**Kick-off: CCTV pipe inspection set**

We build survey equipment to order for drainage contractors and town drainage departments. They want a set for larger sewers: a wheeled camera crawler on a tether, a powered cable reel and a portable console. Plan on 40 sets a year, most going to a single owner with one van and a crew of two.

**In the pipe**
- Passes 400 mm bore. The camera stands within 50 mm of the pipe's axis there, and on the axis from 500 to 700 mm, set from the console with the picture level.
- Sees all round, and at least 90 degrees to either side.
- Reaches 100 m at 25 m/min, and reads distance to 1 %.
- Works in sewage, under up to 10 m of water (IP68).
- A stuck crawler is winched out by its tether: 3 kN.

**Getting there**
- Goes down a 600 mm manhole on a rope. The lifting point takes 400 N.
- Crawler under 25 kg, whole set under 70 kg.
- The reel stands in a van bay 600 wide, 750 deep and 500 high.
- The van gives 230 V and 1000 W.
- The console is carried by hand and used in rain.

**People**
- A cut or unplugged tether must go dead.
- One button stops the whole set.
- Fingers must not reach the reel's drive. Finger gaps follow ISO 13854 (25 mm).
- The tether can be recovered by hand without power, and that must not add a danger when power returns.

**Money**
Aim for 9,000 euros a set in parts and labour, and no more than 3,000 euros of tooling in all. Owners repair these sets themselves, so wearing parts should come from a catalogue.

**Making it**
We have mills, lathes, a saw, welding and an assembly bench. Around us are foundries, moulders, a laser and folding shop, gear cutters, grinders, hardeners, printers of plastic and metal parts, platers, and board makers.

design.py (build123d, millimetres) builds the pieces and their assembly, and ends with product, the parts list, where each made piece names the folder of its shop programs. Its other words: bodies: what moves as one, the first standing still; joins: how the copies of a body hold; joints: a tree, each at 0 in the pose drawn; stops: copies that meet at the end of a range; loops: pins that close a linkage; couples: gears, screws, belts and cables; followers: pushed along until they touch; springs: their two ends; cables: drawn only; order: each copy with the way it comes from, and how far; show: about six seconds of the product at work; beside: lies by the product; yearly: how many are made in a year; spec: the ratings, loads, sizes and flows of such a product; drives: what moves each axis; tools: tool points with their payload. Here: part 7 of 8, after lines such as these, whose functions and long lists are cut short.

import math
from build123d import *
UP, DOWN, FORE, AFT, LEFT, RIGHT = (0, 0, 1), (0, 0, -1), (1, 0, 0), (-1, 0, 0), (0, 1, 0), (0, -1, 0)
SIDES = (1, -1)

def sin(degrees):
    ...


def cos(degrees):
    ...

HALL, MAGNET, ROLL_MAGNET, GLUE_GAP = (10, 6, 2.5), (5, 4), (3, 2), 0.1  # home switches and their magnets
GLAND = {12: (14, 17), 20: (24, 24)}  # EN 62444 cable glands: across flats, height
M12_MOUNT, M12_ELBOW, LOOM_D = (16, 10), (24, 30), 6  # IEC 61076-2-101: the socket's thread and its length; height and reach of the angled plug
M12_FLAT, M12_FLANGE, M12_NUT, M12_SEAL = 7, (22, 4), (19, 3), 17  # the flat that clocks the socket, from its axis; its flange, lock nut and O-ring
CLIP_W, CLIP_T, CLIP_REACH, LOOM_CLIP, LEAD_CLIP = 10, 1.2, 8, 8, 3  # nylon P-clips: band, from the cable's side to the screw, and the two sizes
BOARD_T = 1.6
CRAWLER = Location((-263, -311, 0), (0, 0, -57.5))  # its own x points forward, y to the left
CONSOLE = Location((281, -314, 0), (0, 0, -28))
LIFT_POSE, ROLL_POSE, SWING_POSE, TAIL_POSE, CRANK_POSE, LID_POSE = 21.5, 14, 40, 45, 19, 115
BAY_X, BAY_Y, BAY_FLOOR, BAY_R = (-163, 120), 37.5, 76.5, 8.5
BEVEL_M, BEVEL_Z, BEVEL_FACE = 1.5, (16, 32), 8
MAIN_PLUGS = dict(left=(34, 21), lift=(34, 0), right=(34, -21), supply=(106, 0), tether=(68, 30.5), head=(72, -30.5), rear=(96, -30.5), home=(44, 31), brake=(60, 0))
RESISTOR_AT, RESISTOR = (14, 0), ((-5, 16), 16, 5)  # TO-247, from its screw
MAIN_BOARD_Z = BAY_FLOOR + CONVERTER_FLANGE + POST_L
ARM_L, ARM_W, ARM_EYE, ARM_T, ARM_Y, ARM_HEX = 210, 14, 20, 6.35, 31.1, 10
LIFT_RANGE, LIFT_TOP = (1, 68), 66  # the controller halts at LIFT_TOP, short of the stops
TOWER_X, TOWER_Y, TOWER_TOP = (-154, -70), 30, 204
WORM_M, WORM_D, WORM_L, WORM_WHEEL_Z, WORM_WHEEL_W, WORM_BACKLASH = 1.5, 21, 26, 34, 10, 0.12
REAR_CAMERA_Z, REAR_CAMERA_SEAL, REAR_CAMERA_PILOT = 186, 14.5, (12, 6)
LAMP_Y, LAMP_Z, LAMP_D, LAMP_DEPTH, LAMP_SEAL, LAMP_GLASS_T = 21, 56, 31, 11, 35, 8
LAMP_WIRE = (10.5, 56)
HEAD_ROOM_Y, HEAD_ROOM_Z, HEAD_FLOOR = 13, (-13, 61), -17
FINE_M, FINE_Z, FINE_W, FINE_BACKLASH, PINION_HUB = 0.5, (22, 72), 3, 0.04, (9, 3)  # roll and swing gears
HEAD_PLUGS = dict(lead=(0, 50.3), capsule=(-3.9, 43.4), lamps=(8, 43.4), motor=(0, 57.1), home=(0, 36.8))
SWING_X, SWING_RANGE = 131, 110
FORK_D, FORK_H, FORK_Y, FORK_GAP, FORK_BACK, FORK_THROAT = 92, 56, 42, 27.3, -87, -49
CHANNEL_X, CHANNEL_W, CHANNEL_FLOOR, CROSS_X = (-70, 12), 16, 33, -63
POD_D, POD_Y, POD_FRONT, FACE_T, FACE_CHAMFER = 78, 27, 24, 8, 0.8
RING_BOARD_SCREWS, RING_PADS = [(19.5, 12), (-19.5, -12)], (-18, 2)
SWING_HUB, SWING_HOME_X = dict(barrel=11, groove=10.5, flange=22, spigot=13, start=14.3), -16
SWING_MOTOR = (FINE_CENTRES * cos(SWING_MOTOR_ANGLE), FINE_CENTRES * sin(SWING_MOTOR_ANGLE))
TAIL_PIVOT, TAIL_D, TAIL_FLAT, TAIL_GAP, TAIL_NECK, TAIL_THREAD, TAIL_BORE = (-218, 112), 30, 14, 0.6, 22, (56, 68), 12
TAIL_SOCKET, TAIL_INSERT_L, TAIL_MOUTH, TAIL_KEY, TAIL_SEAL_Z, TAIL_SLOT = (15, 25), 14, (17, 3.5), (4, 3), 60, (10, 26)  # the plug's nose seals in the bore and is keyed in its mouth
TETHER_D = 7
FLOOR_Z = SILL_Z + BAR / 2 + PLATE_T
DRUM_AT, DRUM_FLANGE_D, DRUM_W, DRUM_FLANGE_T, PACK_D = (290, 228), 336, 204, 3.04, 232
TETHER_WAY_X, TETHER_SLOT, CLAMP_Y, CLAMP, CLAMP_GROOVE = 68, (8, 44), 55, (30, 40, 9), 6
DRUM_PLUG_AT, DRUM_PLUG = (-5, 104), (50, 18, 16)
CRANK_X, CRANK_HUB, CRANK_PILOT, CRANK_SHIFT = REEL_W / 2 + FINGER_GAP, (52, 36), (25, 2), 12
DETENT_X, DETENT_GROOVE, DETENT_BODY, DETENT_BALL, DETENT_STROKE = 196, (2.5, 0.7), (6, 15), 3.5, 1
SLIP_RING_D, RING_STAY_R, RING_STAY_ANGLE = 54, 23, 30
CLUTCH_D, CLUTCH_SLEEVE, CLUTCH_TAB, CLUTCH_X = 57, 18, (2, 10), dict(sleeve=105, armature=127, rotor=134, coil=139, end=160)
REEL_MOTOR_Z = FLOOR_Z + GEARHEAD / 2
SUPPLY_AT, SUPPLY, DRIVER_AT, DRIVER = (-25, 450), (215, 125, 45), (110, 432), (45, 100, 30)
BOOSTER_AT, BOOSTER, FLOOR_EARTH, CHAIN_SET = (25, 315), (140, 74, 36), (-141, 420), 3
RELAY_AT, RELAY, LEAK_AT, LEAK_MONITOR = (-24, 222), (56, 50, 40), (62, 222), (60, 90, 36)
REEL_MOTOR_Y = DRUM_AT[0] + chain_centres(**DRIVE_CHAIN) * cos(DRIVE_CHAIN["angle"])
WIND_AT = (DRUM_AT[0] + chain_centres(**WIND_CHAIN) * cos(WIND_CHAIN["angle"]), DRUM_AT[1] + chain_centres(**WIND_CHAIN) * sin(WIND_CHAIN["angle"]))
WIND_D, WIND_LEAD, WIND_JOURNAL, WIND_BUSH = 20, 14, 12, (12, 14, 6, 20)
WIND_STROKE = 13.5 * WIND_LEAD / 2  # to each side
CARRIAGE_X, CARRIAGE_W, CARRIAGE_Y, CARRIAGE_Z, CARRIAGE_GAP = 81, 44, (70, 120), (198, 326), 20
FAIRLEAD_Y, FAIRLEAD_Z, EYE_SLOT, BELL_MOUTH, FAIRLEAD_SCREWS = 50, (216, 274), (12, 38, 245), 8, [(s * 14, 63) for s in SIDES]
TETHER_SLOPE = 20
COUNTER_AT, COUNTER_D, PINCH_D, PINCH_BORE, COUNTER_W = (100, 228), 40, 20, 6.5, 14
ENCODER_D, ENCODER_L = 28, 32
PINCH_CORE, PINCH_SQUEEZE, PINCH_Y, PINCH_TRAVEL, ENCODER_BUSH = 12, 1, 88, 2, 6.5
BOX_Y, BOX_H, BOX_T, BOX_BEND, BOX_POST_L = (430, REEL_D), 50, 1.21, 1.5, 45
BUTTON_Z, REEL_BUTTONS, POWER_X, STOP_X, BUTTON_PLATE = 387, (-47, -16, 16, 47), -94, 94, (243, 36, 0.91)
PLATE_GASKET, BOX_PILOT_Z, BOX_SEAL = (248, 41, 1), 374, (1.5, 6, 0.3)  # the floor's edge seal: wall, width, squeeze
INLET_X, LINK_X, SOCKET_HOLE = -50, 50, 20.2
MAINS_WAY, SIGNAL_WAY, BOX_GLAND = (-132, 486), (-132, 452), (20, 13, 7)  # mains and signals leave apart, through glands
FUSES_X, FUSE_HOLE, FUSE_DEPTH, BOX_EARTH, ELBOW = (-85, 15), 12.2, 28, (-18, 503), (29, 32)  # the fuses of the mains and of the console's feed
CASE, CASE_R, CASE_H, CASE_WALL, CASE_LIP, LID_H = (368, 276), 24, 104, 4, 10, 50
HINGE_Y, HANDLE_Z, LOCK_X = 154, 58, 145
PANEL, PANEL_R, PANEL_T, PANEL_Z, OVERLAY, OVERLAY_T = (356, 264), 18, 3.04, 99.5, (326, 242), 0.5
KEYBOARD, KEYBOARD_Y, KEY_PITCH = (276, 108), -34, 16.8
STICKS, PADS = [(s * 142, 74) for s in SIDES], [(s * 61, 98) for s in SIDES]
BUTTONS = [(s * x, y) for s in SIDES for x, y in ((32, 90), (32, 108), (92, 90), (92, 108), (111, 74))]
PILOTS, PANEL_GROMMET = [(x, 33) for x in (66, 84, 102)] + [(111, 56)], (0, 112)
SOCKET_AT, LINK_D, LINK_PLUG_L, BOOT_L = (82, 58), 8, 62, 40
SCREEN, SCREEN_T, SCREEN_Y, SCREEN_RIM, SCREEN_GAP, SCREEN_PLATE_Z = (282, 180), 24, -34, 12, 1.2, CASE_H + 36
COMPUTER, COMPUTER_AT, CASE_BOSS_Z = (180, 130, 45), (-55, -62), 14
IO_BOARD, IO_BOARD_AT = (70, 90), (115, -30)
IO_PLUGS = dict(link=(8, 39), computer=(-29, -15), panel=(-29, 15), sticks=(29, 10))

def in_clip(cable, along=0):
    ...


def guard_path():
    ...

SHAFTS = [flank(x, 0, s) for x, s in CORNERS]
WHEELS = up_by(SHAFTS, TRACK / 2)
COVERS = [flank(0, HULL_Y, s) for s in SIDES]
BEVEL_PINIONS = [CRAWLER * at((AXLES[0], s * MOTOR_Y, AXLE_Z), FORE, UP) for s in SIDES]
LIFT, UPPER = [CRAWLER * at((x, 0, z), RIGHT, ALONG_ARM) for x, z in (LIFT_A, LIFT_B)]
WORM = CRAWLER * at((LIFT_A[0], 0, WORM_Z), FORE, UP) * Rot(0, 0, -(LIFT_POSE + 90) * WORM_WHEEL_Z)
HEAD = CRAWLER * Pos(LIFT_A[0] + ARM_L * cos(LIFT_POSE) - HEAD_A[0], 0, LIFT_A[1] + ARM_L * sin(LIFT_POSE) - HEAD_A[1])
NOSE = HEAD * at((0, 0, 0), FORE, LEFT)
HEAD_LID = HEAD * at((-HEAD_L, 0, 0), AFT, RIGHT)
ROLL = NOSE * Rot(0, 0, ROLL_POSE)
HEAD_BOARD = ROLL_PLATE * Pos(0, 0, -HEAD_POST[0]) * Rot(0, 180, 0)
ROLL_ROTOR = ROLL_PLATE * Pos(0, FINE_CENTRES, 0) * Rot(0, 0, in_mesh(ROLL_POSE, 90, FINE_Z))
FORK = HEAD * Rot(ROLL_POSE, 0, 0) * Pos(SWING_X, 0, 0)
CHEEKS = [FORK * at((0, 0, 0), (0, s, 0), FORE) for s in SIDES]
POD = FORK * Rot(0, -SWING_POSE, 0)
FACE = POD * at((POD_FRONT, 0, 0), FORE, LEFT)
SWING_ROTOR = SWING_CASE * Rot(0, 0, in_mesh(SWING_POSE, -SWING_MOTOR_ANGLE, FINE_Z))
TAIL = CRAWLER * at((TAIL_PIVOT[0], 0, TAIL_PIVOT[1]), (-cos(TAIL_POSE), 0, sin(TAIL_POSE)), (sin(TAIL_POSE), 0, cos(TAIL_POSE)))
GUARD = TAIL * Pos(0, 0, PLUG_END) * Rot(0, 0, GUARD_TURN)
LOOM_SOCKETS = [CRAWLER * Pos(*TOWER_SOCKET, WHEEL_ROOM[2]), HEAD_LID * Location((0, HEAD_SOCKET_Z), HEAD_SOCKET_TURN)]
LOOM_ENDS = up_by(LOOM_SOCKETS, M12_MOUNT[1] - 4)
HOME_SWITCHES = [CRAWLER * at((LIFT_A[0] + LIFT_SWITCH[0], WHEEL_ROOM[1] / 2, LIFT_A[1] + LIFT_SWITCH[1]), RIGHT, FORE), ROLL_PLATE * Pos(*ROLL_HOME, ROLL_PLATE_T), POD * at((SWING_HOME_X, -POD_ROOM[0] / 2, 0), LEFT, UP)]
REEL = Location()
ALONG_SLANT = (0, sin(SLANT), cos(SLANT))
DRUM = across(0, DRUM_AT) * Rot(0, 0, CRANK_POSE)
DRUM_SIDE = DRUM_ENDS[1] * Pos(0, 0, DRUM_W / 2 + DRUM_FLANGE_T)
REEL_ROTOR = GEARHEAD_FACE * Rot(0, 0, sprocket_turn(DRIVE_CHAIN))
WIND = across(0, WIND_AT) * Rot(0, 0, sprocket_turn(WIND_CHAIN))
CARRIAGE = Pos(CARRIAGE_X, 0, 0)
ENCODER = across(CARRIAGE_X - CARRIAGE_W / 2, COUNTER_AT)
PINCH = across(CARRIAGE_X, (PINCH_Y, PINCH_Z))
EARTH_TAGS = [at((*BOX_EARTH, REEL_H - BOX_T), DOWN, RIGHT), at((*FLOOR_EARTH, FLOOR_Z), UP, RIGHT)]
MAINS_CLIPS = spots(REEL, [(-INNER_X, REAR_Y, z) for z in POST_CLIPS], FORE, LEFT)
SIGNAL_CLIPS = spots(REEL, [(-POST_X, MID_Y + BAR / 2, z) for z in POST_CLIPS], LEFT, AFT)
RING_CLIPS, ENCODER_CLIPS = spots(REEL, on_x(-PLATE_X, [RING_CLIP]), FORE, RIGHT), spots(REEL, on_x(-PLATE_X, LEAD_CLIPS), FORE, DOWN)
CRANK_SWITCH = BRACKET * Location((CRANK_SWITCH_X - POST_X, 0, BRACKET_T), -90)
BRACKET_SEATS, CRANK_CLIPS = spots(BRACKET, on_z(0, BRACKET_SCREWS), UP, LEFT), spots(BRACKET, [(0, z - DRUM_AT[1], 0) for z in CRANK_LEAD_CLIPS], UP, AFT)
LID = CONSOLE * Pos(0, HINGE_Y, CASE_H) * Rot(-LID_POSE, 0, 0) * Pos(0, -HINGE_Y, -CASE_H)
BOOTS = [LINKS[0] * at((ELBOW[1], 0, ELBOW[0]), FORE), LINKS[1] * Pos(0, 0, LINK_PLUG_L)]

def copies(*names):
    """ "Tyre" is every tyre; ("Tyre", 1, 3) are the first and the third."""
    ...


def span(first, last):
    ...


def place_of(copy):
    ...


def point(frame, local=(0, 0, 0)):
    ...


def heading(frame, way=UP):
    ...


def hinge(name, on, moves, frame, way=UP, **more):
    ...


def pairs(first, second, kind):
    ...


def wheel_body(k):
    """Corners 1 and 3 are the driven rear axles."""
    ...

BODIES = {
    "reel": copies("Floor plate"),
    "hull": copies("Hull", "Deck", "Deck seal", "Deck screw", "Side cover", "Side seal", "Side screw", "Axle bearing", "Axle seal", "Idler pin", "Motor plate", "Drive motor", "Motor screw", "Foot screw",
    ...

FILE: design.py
JOINTS = [
    {"name": "travel", "type": "slide", "on": "reel", "moves": "hull", "at": point(CRAWLER), "axis": heading(CRAWLER, FORE), "range": [0, 500], "loose": True},
    hinge("lift", "hull", "lower arms", LIFT, range=[limit - LIFT_POSE for limit in LIFT_RANGE]),
    hinge("worm", "hull", "worm", WORM),
    hinge("level", "lower arms", "head", LIFT * Pos(ARM_L, 0, 0)),
    hinge("roll", "head", "fork", ROLL),
    hinge("roll pinion", "head", "roll pinion", ROLL_ROTOR),
    hinge("swing", "fork", "camera", FORK, RIGHT, range=[-SWING_RANGE - SWING_POSE, SWING_RANGE - SWING_POSE]),
    hinge("swing pinion", "camera", "swing pinion", SWING_ROTOR, DOWN),
    hinge("tail", "hull", "tail", TAIL, LEFT, range=[-TAIL_POSE, 90 - TAIL_POSE], holds_by=["Wave washer-1", "Tail body-1"]),
    hinge("drum", "reel", "drum", DRUM),
    {**hinge("crank", "drum", "crank", place_of("Crank hub-1")), "type": "turn-slide", "range": {"slide": [0, CRANK_SHIFT], "turn": [-360, 360]}, "after": {"crank.slide": CRANK_SHIFT}, "holds_by": ["Plunger ball-1", "Drum shaft-1"]},
    {**hinge("detent", "crank", "detent ball", place_of("Plunger ball-1")), "type": "slide", "range": [-0.2, DETENT_STROKE - 0.2]},
    hinge("reel pinion", "reel", "reel pinion", REEL_ROTOR),
    hinge("wind screw", "reel", "wind screw", WIND),
    {"name": "level wind", "type": "slide", "on": "reel", "moves": "carriage", "at": [CARRIAGE_X, *WIND_AT], "axis": list(FORE), "range": [-WIND_STROKE - CARRIAGE_X, WIND_STROKE - CARRIAGE_X]},
    {"name": "pinch", "type": "slide", "on": "carriage", "moves": "pinch pin", "at": point(PINCH), "axis": list(UP), "range": [-PINCH_TRAVEL, PINCH_TRAVEL], "holds_by": "load"},  # it rests on the tether
    *[hinge(name, on, name, place_of(BODIES[name][0])) for name, on in (("counter wheel", "carriage"), ("pinch roller", "pinch pin"), ("front roller", "reel"), ("right roller", "reel"), ("left roller", "reel"))],
    hinge("lid", "reel", "lid", CONSOLE * Pos(0, HINGE_Y, CASE_H), FORE, range=[0, LID_POSE], holds_by="hand"),
]
COUPLES = [
    {"follows": "worm", "drive": "lift", "ratio": -WORM_WHEEL_Z, "between": ["Worm-1", "Worm wheel-1"]},
    {"follows": "roll pinion", "drive": "roll", "ratio": -FINE_Z[1] / FINE_Z[0], "between": ["Pinion-1", "Roll gear-1"]},
    {"follows": "swing pinion", "drive": "swing", "ratio": FINE_Z[1] / FINE_Z[0], "between": ["Pinion-2", "Swing gear-1"]},
    {"follows": "reel pinion", "drive": "drum", "between": ["Motor sprocket-1", "Drum sprocket-1"], "belt": "Drive chain-1"},
    {"follows": "wind screw", "drive": "drum", "between": ["Wind sprocket-1", "Take-off sprocket-1"], "belt": "Wind chain-1"},
    # The screw turns the carriage back at each end while the drum runs on; the ratio holds for one stroke
    {"follows": "level wind", "drive": "wind screw", "ratio": -WIND_LEAD / 360, "between": ["Follower-1", "Wind screw-1"], "unit": True},
]
LOOPS = []
for n, (side, s) in enumerate(zip(("left", "right"), SIDES)):
    train = [(f"{side} drive", f"Axle gear-{2 * n + 1}", wheel_body(2 * n + 1))]
    train += [(f"{side} idler {k}", f"Idler-{5 * n + k}", copies(("Idler", 5 * n + k), ("Idler bush", 5 * n + k))) for k in span(1, 5)]
    train += [(f"{side} front wheel", f"Axle gear-{2 * n + 2}", wheel_body(2 * n + 2))]
    BODIES.update({name: members for name, _, members in train})
    JOINTS += [hinge(name, "hull", name, place_of(gear), (0, 0, s)) for name, gear, _ in train]
    COUPLES += [{"follows": b[0], "drive": a[0], "ratio": -1, "between": [b[1], a[1]]} for a, b in zip(train, train[1:])]
    BODIES[f"{side} pinion"] = copies(("Bevel pinion", n + 1), ("Drive motor shaft", n + 1), ("Pinion pin", n + 1), ("Needle bearing ring", n + 1))
    BODIES[f"{side} upper arm"] = copies(("Upper arm", n + 1), ("Arm bush", n + 3, n + 5))
    JOINTS += [hinge(f"{side} pinion", "hull", f"{side} pinion", BEVEL_PINIONS[n]), hinge(f"{side} upper arm", "hull", f"{side} upper arm", UPPER)]
    COUPLES.append({"follows": f"{side} pinion", "drive": f"{side} drive", "ratio": -s * BEVEL_Z[1] / BEVEL_Z[0], "between": [f"Bevel pinion-{n + 1}", f"Bevel wheel-{n + 1}"]})
    LOOPS.append({"between": [f"{side} upper arm", "head"], "at": point(UPPER, (ARM_L, 0, 0)), "axis": heading(UPPER)})

# The crawler's screws and the reel's set screws go in with medium thread locker; the lamp glass's go in dry, as it cracks acrylic.
JOINS = [
    *pairs(("Axle seal", 1, 3, 2, 4, 5, 7, 6, 8), "Side cover", "press"), *pairs(("Axle bearing ring", 1, 3, 5, 7), "Rear axle", "press"), *pairs(("Axle bearing ring", 2, 4, 6, 8), "Front axle", "press"),
    *pairs("Idler pin", "Hull", "press"), *pairs("Idler bush", "Idler", "press"), *pairs("Pinion pin", "Bevel pinion", "press"), *pairs("Needle bearing", "Motor plate", "press"),
    *pairs("Cover dowel", "Hull", "press"), *pairs("Foot dowel", "Hull", "press"), *pairs("Stop pin", "Lift tower", "press"),
    *pairs(("Dowel", *span(1, 6)), "Deck", "press"), *pairs(("Dowel", 7, 8), "Lamp head", "press"), *pairs(("Dowel", 9, 10), "Lens housing", "press"),
    ["Home switch-1", "Deck-1", "glue"], ["Home switch-2", "Roll plate-1", "glue"], ["Home switch-3", "Lens housing-1", "glue"],
    ["Magnet-1", "Worm wheel-1", "glue"], ["Roll magnet-1", "Roll collar-1", "glue"], ["Magnet-2", "Fork-1", "glue"],
    *pairs("Crank magnet", "Crank hub", "glue"), *pairs("Crank switch", "Switch bracket", "glue"),
    *pairs("Lift bush", "Lift tower", "press"), *pairs("Wheel pin", "Worm wheel", "press"), *pairs("Worm bearing ring", "Worm", "press"),
    *pairs(("Arm bush", 1, 2), "Lower arm", "press"), *pairs(("Arm bush", *span(3, 6)), "Upper arm", "press"),
    *pairs("Roll bearing", "Roll nose", "press"), *pairs("Roll seal", "Roll nose", "press"), *pairs("Swing bearing", "Lens housing", "press"),
    *pairs("Window", "Face plate", "glue"), *pairs("Bezel", "Face plate", "press"), *pairs("LED lens", "Face plate", "glue"), *pairs("Spring guard", "Tether plug", "crimp"),
    *pairs("Reflector", "Lamp board", "glue"), *pairs("Tail insert", "Tail body", "glue"), *pairs("Pinch tyre", "Pinch roller", "press"),
    *pairs("Keyboard stud", "Panel", "press"), ["Earth stud-1", "Button box-1", "press"], ["Earth stud-2", "Floor plate-1", "press"],
    *pairs(("Reel foot", 1, 3), "Front post", "press"), *pairs(("Reel foot", 2, 4), "Rear post", "press"), *pairs("Drum stud", ("Drum flange", 2), "press"),
    *pairs("Stay pin", "Slip ring stator", "press"), *pairs("Crank pin", "Drum shaft", "press"), *pairs("Wind bush", "Side plate", "press"), *pairs("Carriage bush", "Carriage", "press"),
    *pairs("Counter bearing", "Carriage", "glue"), *pairs("Roller stub", "Roller block", "press"), *pairs("Box end", "Button box", "weld"), *pairs("Box stud", "Button box", "press"),
    ["Plug boot-1", "Angle plug-1", "clamp"], ["Plug boot-2", "Link plug-1", "clamp"], *pairs("Overlay", "Panel", "glue"), *pairs("Cable bush", "Panel", "press"),
    *pairs(("Pilot lamp", *span(1, 4)), "Panel", "glue"), *pairs(("Pilot lamp", *span(5, 8)), "Button plate", "glue"),
]


def fit(*names, way=UP, travel=30, **more):
    """Steps for these copies; each comes from the given way of its own axes."""
    steps = {}
    for copy in copies(*names):
        steps.setdefault(tuple(round(v, 4) + 0 for v in heading(place_of(copy), way)), []).append(copy)
    return [{"put": put, "from": list(side), "travel": travel, **more} for side, put in steps.items()]


def together(*names, way=UP, travel=30):
    """One step for the parts of a bought unit."""
    put = copies(*names)
    return [{"put": put, "from": heading(place_of(put[0]), way), "travel": travel}]


def bearing(name, k, way=UP, travel=20):
    return together((name, k), (name + " ring", k), way=way, travel=travel)


def steer(frame, moves, *names):
    return [{"put": copies(*names), "path": [heading(frame, move) for move in moves]}]


def group(name, frame, moves, *steps):
    """Builds a unit aside, then brings it in; moves lead from its place outward."""
    return [{"group": name, "steps": sum(steps, [])}, {"put": ["@" + name], "path": [heading(frame, move) for move in moves]}]


def laid_in(how, *names):
    return [{"put": [copy], "in_place": how} for copy in copies(*names)]


def axle(k):
    """Its bearings are pressed on at the bench, by their inner rings; the outer rings slide into hull and cover."""
    side = (k + 1) // 2
    return group(f"axle {k}", SHAFTS[k - 1], [(0, 0, 40)], fit(("Rear axle" if k % 2 else "Front axle", side)), bearing("Axle bearing", k, DOWN, 30), fit(("Gear key", k), *[("Bevel key", side)] * (k % 2), way=FORE, travel=8),
                 fit(("Axle gear", k), travel=70), bearing("Axle bearing", k + 4, travel=50))


def drive_side(n):
    """Axles, gear train and cover of one side."""
    side, corners, idlers = n + 1, (2 * n + 1, 2 * n + 2), span(5 * n + 1, 5 * n + 5)
    return sum([
        fit(("Idler pin", *idlers), ("Cover dowel", *corners)), *[axle(k) for k in corners],
        steer(SHAFTS[2 * n], [(0, 0, -17), (0, -100 * SIDES[n], 0)], ("Bevel wheel", side)), fit(("Circlip 12", side), way=DOWN, travel=8),
        *[group(f"idler {k}", COVERS[n], [(0, 0, 20)], fit(("Idler", k)), fit(("Idler bush", k))) for k in idlers],
        group(f"cover {side}", COVERS[n], [(0, 0, 70)], fit(("Side cover", side)), fit(("Axle seal", *corners)), fit(("Axle seal", *[k + 4 for k in corners]), way=DOWN), fit(("Side seal", side), way=DOWN)),
        fit(("Side screw", *span(12 * n + 1, 12 * n + 12))),
    ], [])


def wheel(k):
    rim = [fit(("Inner rim", k)), fit(("Tyre", k), travel=60), fit(("Outer rim", k), travel=40), fit(("Rim screw", *span(4 * k - 3, 4 * k)))]
    return fit(("Wheel key", k), way=FORE, travel=8) + group(f"wheel {k}", WHEELS[k - 1], [(0, 0, 50)], *rim) + fit(("Hub screw", k))


def arm(name, k, *bushes):
    return group(f"{name.lower()} {k}", place_of(f"{name}-{k}"), [(0, 0, 20)], fit((name, k)), fit(("Arm bush", *bushes)))


def loom_socket(k):
    return group(f"loom socket {k}", LOOM_SOCKETS[k - 1], [(0, 0, -60)], fit(("Loom socket", k)), fit(("Loom O-ring", k))) + fit(("Loom nut", k))


# The tail goes on while the hull is open: its lead is fed in through the clevis and the gland, whose cap nut is then tightened from above; its contacts are pushed into their plug last.
CRAWLER_ORDER = sum([
    fit("Hull"), drive_side(0), drive_side(1), fit("Brake resistor", travel=90), fit("Resistor screw", travel=90),
    group("motors", CRAWLER, [(12, 0, 0), (0, 0, 100)], fit("Motor plate"), *[bearing("Needle bearing", k, DOWN, 60) + together(("Drive motor", k), ("Drive motor shaft", k), way=DOWN) for k in (1, 2)],
          fit("Motor screw"), fit("Bevel pinion", way=DOWN), fit("Pinion pin", travel=30)),
    fit("Foot dowel", travel=90), fit("Foot screw", travel=90), fit("Converter", travel=100), fit("Board post", travel=90), fit("Main board", travel=40), fit(("Board screw", *span(1, 4)), travel=40),
    steer(CRAWLER, [(8, 0, 0), (0, 0, 60)], "Gland"), fit("Clevis", way=AFT), fit("Clevis screw", travel=70),
    group("tail", TAIL, [(0, 0, 60)], fit("Tail body"), fit("Tail insert")), steer(CRAWLER, [(-40, 0, 0)], "Wave washer"), fit("Tail pin"), fit("Deck seal"),
    group("deck", CRAWLER, [(0, 0, 60)], fit("Deck"), fit(("Dowel", *span(1, 6))), fit(("Fill valve", 1), "Eye bolt"), fit(("Valve cap", 1)), fit(("Home switch", 1), way=LEFT),
          group("tower", CRAWLER, [(0, 0, 30)], fit("Lift tower"), fit("Stop pin"), loom_socket(1), fit("Camera O-ring"), fit("Rear camera"), fit("Camera screw"), fit("Tower seal", "Tower O-ring", way=DOWN),
                group("worm wheel", CRAWLER, [(0, 0, -60)], fit("Worm wheel"), fit(("Magnet", 1), way=DOWN)), fit("Lift shaft", travel=80), fit("Wheel pin", travel=40), fit("Lift O-ring"), fit("Lift bush")),
          group("worm drive", CRAWLER, [(0, 0, -40)], fit(("Worm block", 1)), together("Lift motor", "Lift motor shaft", way=DOWN), fit("Lift motor screw"),
                group("worm", WORM, [(0, 0, -30)], fit("Worm"), bearing("Worm bearing", 1), bearing("Worm bearing", 2)), fit("Worm screw"), fit(("Worm block", 2))),
          fit("Tower screw")),
    fit("Deck screw"), arm("Lower arm", 1, 1), arm("Lower arm", 2, 2), fit("Arm washer"), fit("Arm screw"), arm("Upper arm", 1, 3, 5), arm("Upper arm", 2, 4, 6), fit(("Pivot screw", 5, 6)),
    group("head", CRAWLER, [(100, 0, 0)], fit("Lamp head"), fit(("Dowel", 7, 8), travel=70), fit("Lamp board"), fit("Lamp board screw"), fit("Reflector"), fit("Lamp O-ring"), fit("Lamp glass"), fit("Glass washer"), fit("Glass screw"),
          group("roll unit", NOSE, [(0, 0, 30)], fit("Roll nose"), bearing("Roll bearing", 1, DOWN), fit("Roll spacer", travel=50), bearing("Roll bearing", 2, travel=30), fit(("Roll seal", 1)), fit(("Roll seal", 2), way=DOWN),
                fit("Nose O-ring", way=DOWN), fit("Roll shaft", travel=70), fit("Roll gear", way=DOWN), fit("Roll spring"), fit("Roll collar", way=DOWN), fit("Roll magnet", "Circlip 15", way=DOWN), fit("Roll gear screw")),
          fit("Nose screw", travel=40),
          group("roll drive", NOSE, [(0, 0, -70)], fit("Roll plate"), fit(("Home switch", 2)), together("Roll motor", "Roll motor shaft", way=DOWN), fit("Roll motor screw"), fit(("Pinion", 1)), fit(("Pinion screw", 1)),
                together("Capsule stator", "Capsule rotor"), fit("Capsule screw")),
          fit("Head post", travel=70), fit("Head board"), fit(("Board screw", 9, 10)), fit("Head seal"), group("head lid", HEAD_LID, [(0, 0, 30)], fit("Head lid"), loom_socket(2)), fit("Head lid screw"), fit(("Fill valve", 3)), fit("Head valve cap"),
          group("fork", FORK, [(30, 0, 0)], fit("Fork"), fit(("Magnet", 2)), fit("Flange O-ring", way=DOWN), fit(("Fill valve", 2)), fit(("Valve cap", 2)), fit("Plug washer"), fit("Plug screw")), fit("Fork screw", travel=130),
          group("camera", FORK, [(80, 0, 0)], fit("Lens housing"), fit(("Dowel", 9, 10), travel=60), steer(POD, [(60, 0, 0)], ("Home switch", 3)), bearing("Swing bearing", 1), bearing("Swing bearing", 2), fit("Swing O-ring"),
                group("swing clutch", POD, [(0, -2, 0), (60, 0, 0)], fit("Swing hub"), fit("Swing gear", way=DOWN), fit("Swing spring"), fit("Circlip 11", way=DOWN)),
                group("zoom", POD, [(60, 0, 0)], fit("Carrier"), together("Swing motor", "Swing motor shaft", way=DOWN), fit("Swing motor screw"), fit(("Pinion", 2), way=DOWN), fit(("Pinion screw", 2)), fit("Zoom block", way=FORE), fit("Zoom screw")),
                fit("Carrier screw", travel=60)),
          *[group(name.lower(), CHEEKS[k], [(0, 0, 30)], fit(name), fit(("Pivot O-ring", k + 1), way=DOWN)) for k, name in enumerate(("Gear pivot", "Loom pivot"))], fit("Face seal"),
          group("face", FACE, [(0, 0, 20)], fit("Face plate"), fit("Window"), fit("Bezel"), fit("LED lens"), fit("Ring board", way=DOWN), fit("Ring board screw")), fit("Face washer"), fit("Face screw"),
          fit("Cheek seal"), fit("Cheek cover"), fit("Cheek screw")),
    fit(("Pivot screw", *span(1, 4))), fit("Loom plug"),
    group("tether end", TAIL, [(0, 0, 30)], fit("Tether plug"), fit("Tail O-ring", way=DOWN), fit("Spring guard")), *[wheel(k) for k in span(1, 4)],
], [])


def slid(first, numbers, travel, name="Slot nut"):
    return [step for k in numbers for step in fit((name, first + k), way=FORE, travel=travel)]


def reel_side(n):
    """Posts, sill, rail and plate of one side: 0 is the right, 1 the left."""
    k, screw, nut, inward = n + 1, 8 * n, 9 * n, (-SIDES[n], 0, 0)
    return [fit(("Sill", k)), fit(("Front post", k), way=RIGHT), fit(("Rear post", k), way=LEFT), fit(("Mid post", k)), fit(("Frame screw", *span(screw + 1, screw + 3)), travel=50),
            slid(nut, (6,), 70), slid(4 * n, (1,), 160, "Slot anchor"), slid(nut, (1, 7), 100), slid(nut, (4, 5), 240), slid(0, (3, 2, 1, 6, 5, 4) if n else span(7, 12)[::-1], 330, "Clip nut"), fit(("Top rail", k), way=RIGHT), fit(("Frame screw", screw + 4, screw + 5), travel=50), slid(nut, (8, 9), 90), slid(4 * n, (4,), 60, "Slot anchor"),
            group(f"slant post {k}", REEL, [Vector(ALONG_SLANT) * 20, (0, -60, 0)], fit(("Slant post", k)), slid(nut, (2, 3), 190), slid(4 * n, (2, 3), 50, "Slot anchor")),
            group(f"side plate {k}", REEL, [Vector(inward) * 20], fit(("Side plate", k)), fit(("Wind bush", k))), fit(("Plate screw", *span(5 * n + 1, 5 * n + 5))),
            together(("Bearing unit", k), ("Bearing unit ring", k)), fit(("Bearing unit screw", 2 * k - 1, 2 * k)), fit(("Bearing unit nut", 2 * k - 1, 2 * k))]


def earth(k):
    return fit(("Earth stud", k), way=DOWN) + fit(("Earth tag", k)) + fit(("Earth washer", k)) + fit(("Earth nut", k))


def from_right(name, *steps):
    return group(name, REEL, [(60, 0, 0)], *steps)


REEL_ORDER = sum([
    *reel_side(1), fit("Loom clip", ("Lead clip", 1, 2, 3)), fit(("Clip screw", *span(1, 10))),
    from_right("floor", fit(("Cross bar", 1)), slid(18, (1, 2), 40), fit("Floor plate"), earth(2), group("rear cross bar", REEL, [(0, 0, -20)], fit(("Cross bar", 2)), slid(18, (3, 4), 40)), fit(("Plate screw", *span(11, 14))),
               fit("Supply", "Drum driver", "Booster", "Tether relay", "Insulation monitor"), fit("Unit screw"),
               group("reel drive", REEL, [(0, 0, 60)], together("Reel gearhead", "Reel motor", "Reel motor shaft"),
                     group("sprocket", REEL_ROTOR, [(0, 0, 70)], fit("Clutch armature"), fit("Motor sprocket", way=DOWN)),
                     fit("Motor key", way=FORE, travel=8), together("Clutch rotor", "Clutch coil", travel=40), fit(("Circlip 12", 3))), fit("Gearhead screw")),
    from_right("front cross bar", fit(("Cross bar", 3)), slid(22, (1, 2), 40)), fit("Knee bar"), fit(("Frame screw", *span(14, 16)), travel=50),
    group("drum", REEL, [(45, 0, 0), (0, 0, 360)], fit("Drum shaft"), fit("Hub key", "Sprocket key", way=FORE, travel=10), fit(("Drum hub", 2), travel=110), fit("Drum core", travel=340), fit(("Drum hub", 1), travel=140), fit(("Drum flange", 1), travel=130),
               group("left flange", DRUM_SIDE, [(0, 0, 110)], fit(("Drum flange", 2)), fit("Drum stud", way=DOWN)), fit("Tether clamp", "Drum plug"), fit("Drum nut"),
               fit("Tie rod", travel=240), fit("Tie nut"), laid_in("wound", "Tether pack"), fit("Drum sprocket", travel=120), fit("Take-off sprocket", travel=100),
               together("Slip ring stator", "Slip ring rotor", way=DOWN, travel=80), fit("Stay pin", way=DOWN), fit("Rotor screw", travel=40)),
    fit(("Ring screw", 2)),

    from_right("level wind", fit("Carriage"), fit("Carriage bush", travel=40), group("pinch roller", REEL, [(0, 80, 0)], fit("Pinch roller"), fit("Pinch tyre")), fit("Pinch pin", travel=70), fit("Pinch washer"), fit("Pinch clip"), fit("Pinch spring", travel=70), fit("Pinch screw"),
               bearing("Counter bearing", 2, travel=50), steer(REEL, [(0, 0, -60)], "Counter wheel"), bearing("Counter bearing", 1), fit("Counter axle", travel=50), together("Encoder", "Encoder shaft", way=DOWN, travel=40),
               fit("Counter screw", travel=50), fit("Fairlead", way=RIGHT), fit("Fairlead screw", travel=70), fit(("Rod", 1), travel=260), fit("Collar", travel=60), fit("Collar screw"), together("Follower", "Wind screw", way=RIGHT), fit("Follower screw"),
               fit("Wind key", way=FORE, travel=8)),
    fit("Chain hood", travel=130), fit("Wind sprocket", travel=40), fit("Wind spacer"),
    fit(("Rod", 2)), fit(("Rod screw", 3, 4)), laid_in("threaded", "Drive chain", "Wind chain"),
    from_right("right side", *reel_side(0)), fit(("Frame screw", *span(6, 8)), ("Rod screw", 1, 2), travel=50),
    fit(("Ring screw", 1)), fit("Drag screw", travel=70), fit("Crank pin", way=DOWN, travel=40),
    group("crank switch", REEL, [(40, 0, 0)], fit("Switch bracket"), fit("Crank switch")), fit("Bracket screw"), fit(("Lead clip", 4, 5)), fit(("Clip screw", 11, 12)),
    fit("Hood washer"), fit("Hood screw"), fit("Chain cover", travel=40), fit("Chain cover screw"),
    group("crank", DRUM, [(0, 0, 60)], fit("Crank hub"), fit("Crank magnet"), fit("Crank"), fit("Crank bolt"), fit("Grip")), together("Plunger", "Plunger ball", travel=20),
    fit("Crank washer"), fit("Crank screw"), fit("Gusset", way=(1, 0, 1), travel=20), fit(("Gusset screw", 1, 2)), fit(("Gusset screw", 3, 4)),
    group("top bar", REEL, [Vector(ALONG_SLANT) * 50], fit("Top bar"), fit("Inner corner", way=AFT, travel=50)), fit("Top bar screw", travel=60), fit("Corner screw", "Anchor screw", travel=12), fit("Reel foot", way=DOWN),
    group("rollers", REEL, [(0, -40, 0)], fit("Front roller"), *[group(f"roller block {k}", REEL, [(40 * s, 0, 0)], fit(("Roller block", k)), fit(("Roller stub", k))) for k, s in zip((1, 2), SIDES)], fit("Side roller"), fit("Roller screw", travel=40)),
    fit("Block screw"),
    group("button box", REEL, [(0, 0, 70)], group("box shell", REEL, [(0, 0, 20)], fit("Button box"), fit(("Box end", 1)), fit(("Box end", 2), way=DOWN)),
          fit("Box stud", way=DOWN), earth(1), fit("Plate gasket"), fit("Button plate"), fit(("Pilot lamp", *span(5, 8))), fit("Power switch", travel=40), together("Stop switch", "Mushroom", travel=50),
          *[together(("Button", k), ("Button cap", k)) for k in span(1, 4)], steer(REEL, [(0, 44, 0), (0, 0, -60)], "Switch nut", ("Nut M22", 1), ("Button nut", *span(1, 4))),
          fit("Mains inlet", ("Socket", 1)), steer(REEL, [(0, -22, 0), (0, 0, -60)], ("Socket nut", 1, 2)),
          fit("Fuse holder", "Link fuse holder", travel=40), steer(REEL, [(0, -30, 0), (0, 0, -60)], ("Button nut", 15, 16)), fit("Box post", way=DOWN)),
    *[steer(REEL, [(-12 * s, 0, 0), (0, 0, -70), (0, 150, 0)], (name, k, k + 1)) for name in ("Box washer", "Box screw") for k, s in zip((1, 3), SIDES)], fit("Angle plug"), fit(("Plug boot", 1)),
    group("box floor", REEL, [(0, 0, -20)], fit("Box floor"), fit("Box seal"), fit("Box gland"), fit("Gland nut")), fit("Box floor screw", travel=12),
], [])

CONSOLE_ORDER = sum([
    together("Case", "Lid", "Handle", "Hinge pin", "Latch", "Lock guard", "Purge valve", "Lid seal"), fit("Case foot", way=LEFT), fit("Case foot washer"), fit("Case foot screw"),
    fit("Computer", "Console board", travel=110), fit("Computer screw", ("Board screw", *span(5, 8)), travel=110),
    fit(("Socket", 2)), steer(CONSOLE, [(-20, 0, 0), (0, 0, 80)], ("Socket nut", 3)), fit("Link plug"), fit(("Plug boot", 2)),
    fit("Panel frame", travel=40), fit(("Panel washer", *span(1, 4))), fit("Panel frame screw"), fit("Panel seal"),
    group("panel", CONSOLE, [(0, 0, 60)], fit("Panel"), fit("Keyboard stud", way=DOWN), fit("Overlay"), fit("Keyboard gasket", way=DOWN), fit("Keyboard", way=DOWN), fit("Keyboard nut"), *[together(("Button", k), ("Button cap", k)) for k in span(5, 14)],
          *[together(("Joystick", k), ("Joystick knob", k), travel=50) for k in (1, 2)], fit("Rocker pad", ("Pilot lamp", *span(1, 4)), "Cable bush"), fit(("Button nut", *span(5, 14)), ("Nut M22", 2, 3), "Joystick nut", way=DOWN, travel=40)),
    fit(("Panel washer", *span(5, 8))), fit(("Panel screw", *span(1, 4))),
    group("screen", LID, [(0, 0, -60)], fit("Screen plate"), together("Monitor", "Display"), fit(("Panel screw", *span(9, 12)))), fit(("Panel screw", *span(5, 8)), travel=50),
], [])


def cable(d, finish, *runs):
    """Each run is a body, a frame and points in that frame."""
    places = [(body, Vector(point(frame, p))) for body, frame, *points in runs for p in points]
    ways = [(ahead[1] - behind[1]).normalized() for behind, ahead in zip(places[:1] + places, places[1:] + places[-1:])]
    return {"d": d, "finish": finish, "through": [[body, list(p), [round(v, 4) for v in way]] for (body, p), way in zip(places, ways)]}


def main_plug(name, height=10, aside=0):
    """The end of a lead in its plug, which stands so high."""
    x, y = MAIN_PLUGS[name]
    return [(x, y + aside, MAIN_BOARD_Z + BOARD_T + rise) for rise in (height, 1)]


def head_plug(name, *onward):
    return ("head", HEAD_BOARD, *[(*HEAD_PLUGS[name], BOARD_T + rise) for rise in (1, 6)], *onward)


def io_plug(name):
    return [(IO_BOARD_AT[0] + IO_PLUGS[name][0], IO_BOARD_AT[1] + IO_PLUGS[name][1], CASE_BOSS_Z + BOARD_T + rise) for rise in (14, 1)]


def through_gland(way, u, v):
    """Out of the button box, off the gland's middle by u and v."""
    return [(way[0] + u, way[1] + v, z) for z in (374, 355, 336)]


def clipped(clips, size, u=0, v=0, way=-1):
    """Through a row of P-clips, off their middle by u and v."""
    return [tuple(Vector(point(clip, in_clip(size, s * way * CLIP_W))) + Vector(u, v, 0)) for clip in clips for s in (-1, 1)]


def mains_way(u, v):
    """Down the rear post, outside the drum's flanges."""
    return through_gland(MAINS_WAY, u, v) + clipped(MAINS_CLIPS, LOOM_CLIP, u, v)


def signal_way(u, v, clips=3):
    """Over to the middle post, and down its back."""
    return through_gland(SIGNAL_WAY, u, v) + [(-138 + u, 436, 317 - v), (-153 + u, 376, 308 - v)] + clipped(SIGNAL_CLIPS[:clips], LOOM_CLIP, u, v)


def to_ring(v):
    """Up the left plate into the slip ring."""
    way = clipped(RING_CLIPS, LOOM_CLIP, 0, v)
    x, y, _ = way[-1]
    return way + [(x, y, DRUM_AT[1] - math.sqrt((SLIP_RING_D / 2) ** 2 - (y - DRUM_AT[0]) ** 2))]


def beside(place, size, side, y=0):
    """The end of a lead in the left or right side of a potted unit."""
    return [(place[0] + side * (size[0] / 2 + gap), place[1] + y, FLOOR_Z + 8) for gap in (8, 0)]


def into(place, size, x):
    """The end of a lead in the front of a potted unit."""
    return [(x, place[1] - size[1] / 2 - gap, FLOOR_Z + 14) for gap in (10, 0)]


LEAD, GREEN, ORANGE, BLUE, EARTH = "black rubber", "#35555a rubber", "#c8622a rubber", "#2c3266 rubber", "#9ab52a rubber"
NIP = (0, COUNTER_AT[0] - (COUNTER_D + TETHER_D) / 2 * sin(TETHER_SLOPE), COUNTER_AT[1] + (COUNTER_D + TETHER_D) / 2 * cos(TETHER_SLOPE))
THROUGH_NIP = [(0, NIP[1] + along * cos(TETHER_SLOPE), NIP[2] + along * sin(TETHER_SLOPE)) for along in (14, 0, -22)]
OFF_DRUM = [(CARRIAGE_X, DRUM_AT[0] - (PACK_D + TETHER_D) / 2 * sin(a), DRUM_AT[1] + (PACK_D + TETHER_D) / 2 * cos(a)) for a in (20, 31)]
TALL_PLUG = 18
TAIL_IN = ("hull", CRAWLER, (BAY_X[0], 0, TAIL_PIVOT[1]), (BAY_X[0] + GLAND[12][1], 0, TAIL_PIVOT[1]), (-132, 3, 114), (-118, 15, 122))
FORK_IN = ("fork", FORK, (-SWING_X - 7, 0, 0), (FORK_BACK, 0, 0), (CROSS_X - 7, 0, 0), (CROSS_X, -8, 0), (CROSS_X, -30, 0), (CROSS_X + 8, -37.5, 0), (-45, -38, 0), (-16, -38.5, 0), (-6, -38.5, 0), (0, -32, 0), (0, -24, 0))
INLET_END, LINK_END = [(x, BOX_Y[1] - 18, BUTTON_Z) for x in (INLET_X, LINK_X)]
FUSE_END, LINK_FUSE_END = [(x, BOX_Y[1] - FUSE_DEPTH, BUTTON_Z) for x in FUSES_X]
BOX_TAG, FLOOR_TAG = [[tuple(point(tag, (x, 0, 2.1))) for x in (12, 24)] for tag in EARTH_TAGS]

# Rails and what hangs on them, with every drive at its peak:
#   230 V, 4.2 A         cord with a 30 mA residual current breaker and an angled plug -> inlet -> fuse T6.3A -> power switch -> stop button -> supply.
#                        The stop button shuts the whole set down, and the clutch parts the drum from its motor. All mains terminals are potted.
#                        Earth runs from the inlet to a stud in the button box, on to a stud in the floor plate, and to the supply.
#   48 V, 19 of 20.8 A   supply -> booster (11.9 A at 93 %), and supply -> drum driver (motor 6 A; clutch, relay, monitor, four buttons and four lamps 0.4 A)
#                        -> 1.5 mm2 cores -> fuse T2.5A in the button box -> link socket (5 A) -> link cable -> console board (0.7 A).
#   110 V, 4.8 of 5.4 A  booster -> tether relay -> drum slip ring -> drum plug -> tether (2.8 ohm there and back, 13 V lost) -> converter in the hull (92 %); the rail floats.
#                        RS-485 and balanced video run from the link socket through four more ways, and the pilot pair through the last two.
#   24 V, 0.6 A          drum driver: one output closes the clutch. The other, switched by the first reel button or from the console, feeds the tether relay's coil
#                        through the insulation monitor's contact and the pilot pair, which the crawler's socket bridges. So both poles of the tether are dead
#                        with the plug off, the tether cut or under 25 kohm to earth, while the console runs on.
#                        The crank switch (three cores) feeds the driver's enable input. Without it the motor's bridge and the clutch's output are dead, whatever
#                        buttons or console ask, and the console halts the crawler; once it returns, the drum starts only at a new command.
#   24 V, 17.7 of 20.8 A converter -> main board: a 35 V bridge for each wheel motor, held to 7.5 A (0.75 mm2 cores), the lift motor's bridge,
#                        held to 0.7 A or 28 N m, and the 12 V regulator (2 A). Over 27 V a chopper puts the brake resistor across the rail (73 W).
#   12 V, 3 A            regulator on the main board: bridges of the roll (0.3 A) and swing (0.2 A) motors, lamp boards, ring board, zoom block, rear camera.
#   5 V, 1 A             from the 12 V: controller, pressure and tilt sensors, RS-485, video driver, the home switches of lift, roll and swing,
#                        and the five motor encoders, whose cores run in the motor leads.
#   12 V, 3 A            regulator on the console board: computer and monitor; its 5 V feeds video receiver, joysticks, buttons and the counter's encoder.
CABLES = [
    cable(TETHER_D, GREEN, ("reel", REEL, *OFF_DRUM), ("carriage", CARRIAGE, *THROUGH_NIP, (-4, FAIRLEAD_Y + 2, 238)),
          ("reel", REEL, (48, 30, 238), (-38, 12, 239), (-208, -22, 238)), ("tail", GUARD, *[tuple(guard_path() @ t) for t in (1, 0.65, 0.45, 0.25, 0)])),
    # The tail's lead crosses the hinge's axis between the trunnions: 102 mm lie free, 4 more than the level tail needs, and bow out behind the axis as it rises.
    cable(LOOM_D, LEAD, ("tail", TAIL, (0, 0, TAIL_THREAD[1] - TAIL_SOCKET[1]), (-2, 0, TAIL_SLOT[1]), (-6, 0, 10)),
          ("hull", CRAWLER, *[(TAIL_PIVOT[0] + x, 0, TAIL_PIVOT[1] + z) for x, z in ((11, -6), (28, -3.5), (43, -0.3))], (BAY_X[0], 0, TAIL_PIVOT[1]))),
    cable(4, LEAD, TAIL_IN, ("hull", CRAWLER, (-104, 27, 128), (-88, 31, 130), (-20, 33, 124), (24, 34, 118), (42, 33, 117), (48, 30, 113), (47.5, 16, 104), (48, 13, 97), (58, 12, 95))),
    cable(2, LEAD, TAIL_IN, ("hull", CRAWLER, (-104, 26, 132), (-86, 32, 138), (-20, 32, 142), (56, 31, 144), *main_plug("tether"))),
    *[cable(3.5, finish, ("hull", CRAWLER, (106, y, 95), (116, y, 104), (116, y, 142), (112, y, 152), *main_plug("supply", TALL_PLUG + 2, y + 2.5))) for finish, y in ((LEAD, -5), (ORANGE, 0))],
    cable(3, LEAD, ("hull", CRAWLER, (RESISTOR_AT[0] + RESISTOR[0][1], 0, BAY_FLOOR + 3), (42, 0, 82), (47.5, 0, 92), (50, 0, 108), (80, 4, 112), (110, 5, 114), (116, 5, 124), (116, 5, 142), (104, 9, 153), (72, 3, 153), *main_plug("brake", TALL_PLUG))),
    *[cable(5, LEAD, ("hull", CRAWLER, (4, s * 25, 119), (4, s * 25, 136), (19, s * 23, 150.5), *main_plug(side, TALL_PLUG))) for side, s in zip(("left", "right"), SIDES)],
    # The deck's four leads lie loose, with loops over the main board: they are plugged in with the deck's front raised by 100 mm.
    cable(3, LEAD, ("hull", CRAWLER, (20.5, -3, 145), (30, -8, 151), (52, -21, 154), (84, -24, 154), (95, -14, 153), (84, -4, 150), (62, -6, 154), (44, -2, 154), *main_plug("lift", TALL_PLUG))),
    cable(1.5, LEAD, ("hull", HOME_SWITCHES[0], (0, -HALL[1] / 2, HALL[2] / 2), (0, -8, HALL[2] / 2)), ("hull", CRAWLER, (-93, 26, 143), (-80, 34, 144), (-20, 35, 146), (32, 34, 148), (62, 32, 151), (70, 25, 152), (62, 18, 152), (48, 24, 148), *main_plug("home"))),
    cable(2, LEAD, ("hull", CRAWLER, (TOWER_X[0] + REAR_CAMERA_PILOT[1], 0, REAR_CAMERA_Z), (-141, -3, 184), (-135, -9, 174), (-131, -9, 160), (-128, -13, 146), (-112, -28, 136), (-90, -33, 135), (20, -35, 138), (80, -35.5, 148),
                    (104, -31, 150), (109, -23, 150), (101, -21, 148), *main_plug("rear"))),
    cable(4, LEAD, ("hull", LOOM_SOCKETS[0], (0, -3, -M12_FLANGE[1])),
          ("hull", CRAWLER, (-132, -8, 188), (-127, -10, 174), (-126, -10, 158), (-121, -16, 147), (-108, -29, 141), (-88, -33, 140), (-20, -33, 144), (20, -33, 147), (56, -31, 150), (68, -30.5, 146), *main_plug("head"))),
    # The head's lead is 220 mm long between its plugs, whose mouths stand 135 to 181 mm apart over the lift's range; it hangs in one bow between the arms.
    cable(LOOM_D, LEAD, ("hull", LOOM_ENDS[0], *[(M12_ELBOW[1] + out, 0, M12_ELBOW[0]) for out in (-12, 0)], (48, 0, 28), (82, -4, 40)), ("right upper arm", UPPER, (120, -21, 15), (160, -23, 17)),
          ("head", LOOM_ENDS[1], *[(M12_ELBOW[1] + out, 0, M12_ELBOW[0]) for out in (12, 0, -12)])),
    # The lid's loose cores lie in a loop round the roll motor, so that they are plugged in with the lid 100 mm away.
    cable(3, LEAD, head_plug("lead"), ("head", HEAD, (-56, -5, 45), (-58, -10, 36), (-59, -10.8, 24), (-60, -10.5, 2), (-60, -7, -7), (-60, 0, -10), (-60, 7, -7), (-60, 10.5, 2), (-60, 10.8, 24), (-59, 10, 36), (-59, 5, 44)),
          ("head", LOOM_SOCKETS[1], (0, 0, -M12_FLANGE[1]))),
    *[cable(2, LEAD, head_plug("lamps", (s * 9, 52, 11), (s * 10.4, 57.2, 4), (s * 10.4, 57.2, -4)), ("head", HEAD, *[(-LAMP_DEPTH - gap, -s * LAMP_WIRE[0], LAMP_WIRE[1]) for gap in (6, 0)])) for s in SIDES],
    cable(2, LEAD, head_plug("motor", (-6, 53, 13), (-6, 40, 14), (0, 31, 13))),
    cable(2, LEAD, head_plug("capsule"), ("head", HEAD, (-55, 9, 36), (-54, 11, 22), (-53, 7, 6), (-46, 0, 0), (-40, 0, 0))),
    cable(1.5, LEAD, head_plug("home"), ("head", HEAD, (-54, -8, 35), (-48, -11, 24), (-34, -8, 13), (-26, 0, 13.7), (HEAD_FLOOR, 0, 13.7))),
    cable(1.5, LEAD, FORK_IN, ("camera", POD, (-3, -18.5, 2), (SWING_HOME_X + HALL[1] / 2, -18.7, 2))),
    cable(2, LEAD, FORK_IN, ("camera", POD, (2, -19, 0), (10, -17.5, 1), (POD_FRONT - BOARD_T, *RING_PADS))),
    cable(2, LEAD, FORK_IN, ("camera", POD, (-3, -18, 0), (-10, -14, 0))),
    cable(2, LEAD, FORK_IN, ("camera", POD, (1, -19, -3), (6, -18, -12), (SWING_MOTOR[0], -18, SWING_MOTOR[1] + 4))),

    cable(3, LEAD, ("reel", REEL, INLET_END, (INLET_X - 6, 486, BUTTON_Z + 4), (FUSES_X[0] + 8, 482, BUTTON_Z + 4), FUSE_END)),
    cable(3, LEAD, ("reel", REEL, FUSE_END, (FUSES_X[0] - 4, 476, BUTTON_Z), (POWER_X, 461, BUTTON_Z))),
    cable(3, BLUE, ("reel", REEL, INLET_END, (INLET_X - 6, 482, BUTTON_Z - 4), (POWER_X + 8, 472, BUTTON_Z - 4), (POWER_X, 461, BUTTON_Z - 4))),
    cable(6, LEAD, ("reel", REEL, (POWER_X, 461, BUTTON_Z + 4), (POWER_X + 20, 472, 399), (0, 468, 400), (60, 484, 398), (STOP_X - 10, 486, 392), (STOP_X, 469, BUTTON_Z + 4))),
    cable(6, LEAD, ("reel", REEL, (STOP_X, 469, BUTTON_Z - 4), (STOP_X - 10, 486, 378), (60, 482, 372), (-90, 470, 372), (-118, 468, 388), *mains_way(0, 1), (-149.5, 487, 58), (-149, 466, 47), (-149, 390, 47), (-143, 368, 51), (-126, 364, 55), *into(SUPPLY_AT, SUPPLY, -118))),
    cable(2.5, EARTH, ("reel", REEL, INLET_END, (INLET_X + 6, 484, 394), (BOX_EARTH[0] - 10, 474, 402), *BOX_TAG[::-1])),
    cable(2.5, EARTH, ("reel", REEL, *BOX_TAG, (-50, 458, 404), (-122, 466, 398), *mains_way(0, -2.7), (-148, 482, 61), (-146, 462, 54), (-143, 404, 60), (-141, 388, 54), *FLOOR_TAG[::-1])),
    cable(2.5, EARTH, ("reel", REEL, *FLOOR_TAG, (-138, 376, 50), *into(SUPPLY_AT, SUPPLY, -128))),
    cable(2.5, BLUE, ("reel", REEL, LINK_END, (LINK_X - 4, 488, BUTTON_Z + 3), (FUSES_X[1] + 10, 480, BUTTON_Z + 3), LINK_FUSE_END)),
    *[cable(d, BLUE, ("reel", REEL, *start, (-100, 478, 380), (-128, 454, 390), *signal_way(-1.5, 0), (-153, 358, 60), (-132, 358, 48), (-80, 360, 48), (80, 360, 48), *into(DRIVER_AT, DRIVER, 104)))
      for d, start in ((2.5, (LINK_FUSE_END, (FUSES_X[1] - 6, 483, 382))), (5, (LINK_END, (30, 486, 380))))],  # the fused core leaves the sleeve of return and RS-485
    cable(3, BLUE, ("reel", REEL, LINK_END, (30, 482, 384), (-100, 474, 384), (-128, 450, 390), *signal_way(2.5, 0, 2), (-152, 358, 150), (-146, 345, 136), (-145, 320, 138), *to_ring(2.5))),
    cable(2.5, LEAD, ("reel", REEL, *[(x, 449.5, BUTTON_Z) for x in REEL_BUTTONS[::-1]], (-70, 466, 378), (-110, 468, 380), (-130, 448, 388), *signal_way(1, 2.5), (-151, 360, 62), (-130, 354, 52), (-80, 356, 46), (80, 356, 46), *into(DRIVER_AT, DRIVER, 111))),
    *[cable(2, LEAD, ("reel", REEL, (b, 440.5, BOX_PILOT_Z), ((a + b) / 2, 450, BOX_PILOT_Z), (a, 440.5, BOX_PILOT_Z))) for a, b in zip(REEL_BUTTONS, REEL_BUTTONS[1:])],
    *[cable(1.5, BLUE, ("reel", REEL, (x, 440.5, BOX_PILOT_Z), (x, 452, BOX_PILOT_Z + 3), (x, 455, BUTTON_Z - 4), (x, 449.5, BUTTON_Z))) for x in REEL_BUTTONS],  # each lamp returns by its button's common
    cable(2, LEAD, ("reel", REEL, (REEL_BUTTONS[0], 440.5, BOX_PILOT_Z), (-62, 456, 374), (-110, 464, 376), (-128, 456, 386), *signal_way(1, -2.7), (-151, 355, 60), (-130, 354, 47), (-80, 358, 44.5), (80, 358, 44.5), *into(DRIVER_AT, DRIVER, 116))),
    cable(5, LEAD, ("reel", REEL, *into(SUPPLY_AT, SUPPLY, 64)[::-1], (78, 366, FLOOR_Z + 14), *into(DRIVER_AT, DRIVER, 95))),
    cable(7, LEAD, ("reel", REEL, *into(SUPPLY_AT, SUPPLY, 40)[::-1], (40, BOOSTER_AT[1] + BOOSTER[1] / 2, FLOOR_Z + 14))),
    cable(5, LEAD, ("reel", REEL, *into(BOOSTER_AT, BOOSTER, RELAY_AT[0])[::-1], (RELAY_AT[0], RELAY_AT[1] + RELAY[1] / 2, FLOOR_Z + 14))),
    cable(5, LEAD, ("reel", REEL, *beside(RELAY_AT, RELAY, -1, 12)[::-1], (-90, 236, 46), (-120, 246, 46), (-141, 272, 54), (-145, 300, 84), *to_ring(-1.5))),  # both poles and the pilot pair
    cable(5, LEAD, ("reel", REEL, *beside(RELAY_AT, RELAY, 1)[::-1], *beside(LEAK_AT, LEAK_MONITOR, -1))),  # both poles and the coil
    cable(4, LEAD, ("reel", REEL, *beside(LEAK_AT, LEAK_MONITOR, 1, 12)[::-1], (102, 252, 46), (102, 340, 46), (102, 360, 64), *into(DRIVER_AT, DRIVER, 99.5))),  # 48 V and the switched 24 V
    cable(2.5, EARTH, ("reel", REEL, *FLOOR_TAG, (-139, 370, 44.5), (-124, 325, 44.5), (-90, 272, 44.5), (2, 262, 44.5), (14, 250, 48), *beside(LEAK_AT, LEAK_MONITOR, -1, 16))),
    cable(5, LEAD, ("reel", REEL, *into(DRIVER_AT, DRIVER, 122)[::-1], (108, 358, 54), (80, 365, 54), (-80, 365, 54), (-97, 346, 48), (-111, 325, 48), (-111, 300, 48), (-111, 200, 47), (-111, REEL_MOTOR_Y + 30, REEL_MOTOR_Z - 8))),
    cable(3, LEAD, ("reel", REEL, *into(DRIVER_AT, DRIVER, 128)[::-1], (134, 358, 45.5), (138, 345, 45), (145, 300, 45), (146, 190, 45), (148, 168, 62), (148, REEL_MOTOR_Y + CLUTCH_D / 2, REEL_MOTOR_Z))),
    cable(2.5, LEAD, ("reel", CRANK_SWITCH, *[(HALL[0] / 2 + out, 0, HALL[2] / 2) for out in (0, 4)]),
          ("reel", REEL, (182, 319, 204), *clipped(CRANK_CLIPS, LEAD_CLIP, way=1), (177, 319, 49), (167, 318.5, 42), (157, 318.7, 41.3), (152, 323, 42), (151.5, 338, 44.5), (145, 357, 45.5), *into(DRIVER_AT, DRIVER, 131))),
    cable(TETHER_D, GREEN, ("drum", DRUM_SIDE, *[(TETHER_WAY_X, y, z) for y, z in ((-10, -DRUM_FLANGE_T), (20, 3.5), (CLAMP_Y - CLAMP[1] / 2, 3), (CLAMP_Y + CLAMP[1] / 2, 3))], (59, 96, 6),
                            *[(DRUM_PLUG_AT[0] + DRUM_PLUG[0] / 2 + gap, DRUM_PLUG_AT[1], DRUM_PLUG[2] / 2) for gap in (18, 0)])),
    cable(4, LEAD, ("drum", DRUM_SIDE, (DRUM_PLUG_AT[0] - DRUM_PLUG[0] / 2, DRUM_PLUG_AT[1], DRUM_PLUG[2] / 2), (-48, 98, 9), (-48, 70, 12), (-12, 50, 14), (0, 32, 16), (0, 14, 16))),
    # The encoder's lead leaves it upward and enters the first clip from the front, so its loop bows away from the drum.
    cable(3, "#6f7f84 rubber", ("carriage", ENCODER, *[(0, ENCODER_D / 2 + rise, 7 - ENCODER_L) for rise in (0, 14)], (-4, 38, 3 - ENCODER_L)),
          ("reel", REEL, (5, 92, 278), (-55, 86, 270), (-108, 74, 282), (-140, 78, 282), *clipped(ENCODER_CLIPS, LEAD_CLIP, way=1), (-147.5, 350, 286), (-148, 380, 305), (-135, 436, 313),
           *through_gland(SIGNAL_WAY, 3, 3.5)[::-1], (-126, 452, 386), (-100, 480, 384), (30, 480, 386), LINK_END)),

    cable(LINK_D, ORANGE, ("reel", BOOTS[0], (0, 0, -22), (0, 0, BOOT_L)),
          ("reel", REEL, (156, 548, 374), (170, 540, 320), (170, 536, 90), (186, 540, 22), (240, 520, 4), (316, 468, 4), (440, 380, 4), (420, 250, 4), (300, 205, 4), (222, 266, 4), (236, 383, 4), (310, 432, 12), (410, 350, 12), (370, 240, 12), (262, 254, 12),
           (238, 320, 12), (300, 385, 12), (375, 330, 4), (340, 262, 4), (272, 280, 4), (262, 335, 4), (330, 365, 20), (470, 240, 20), (590, 50, 4), (652, -55, 4), (681, -183, 4), (667, -275, 10)),
          ("reel", BOOTS[1], (38, -24, BOOT_L + 34), (0, 0, BOOT_L), (0, 0, -22))),
    cable(4, LEAD, ("reel", CONSOLE, (CASE[0] / 2 - 18, *SOCKET_AT), (152, 76, 50), (130, 30, 42), *io_plug("link"))),
    cable(4, LEAD, ("reel", CONSOLE, (35, -45, 36), (55, -45, 42), (76, -45, 42), *io_plug("computer"))),
    cable(3, LEAD, ("reel", CONSOLE, (0, KEYBOARD_Y + 50, PANEL_Z - PANEL_T - 8), (0, 30, 74), (-10, 24, 48), (-20, COMPUTER_AT[1] + COMPUTER[1] / 2, 40))),
    cable(3, LEAD, ("reel", CONSOLE, *[(x, y, PANEL_Z - (23 if (x, y) in PADS else 21)) for x, y in sorted(BUTTONS + PADS)], (100, 40, 70), (88, -5, 44), *io_plug("panel"))),
    *[cable(3, LEAD, ("reel", CONSOLE, (x, y, PANEL_Z - 11.5), (x, y - 7, 72), (90, -6, 44), *io_plug("panel"))) for x, y in PILOTS],
    *[cable(3, LEAD, ("reel", CONSOLE, (x, y, PANEL_Z - 33.5), (x, y - 12, 52), (125, 30, 48), (142, -10, 42), *io_plug("sticks"))) for x, y in STICKS],
    cable(6, LEAD, ("reel", CONSOLE, (-30, COMPUTER_AT[1] + COMPUTER[1] / 2, 36), (-20, 70, 40), (*PANEL_GROMMET, 76), (*PANEL_GROMMET, PANEL_Z + 4), (8, 134, 118)), ("lid", LID, (10, 122, 120), (3, 88, 133), (2, SCREEN_Y + SCREEN[1] / 2, 133))),
]

RUN = 300
PAID_OUT, HANGING = math.degrees(2 * RUN / PACK_D), -90 - CRANK_POSE
product = {
    "name": "CCTV pipe inspection crawler with cable reel and console",
    "yearly": 40,
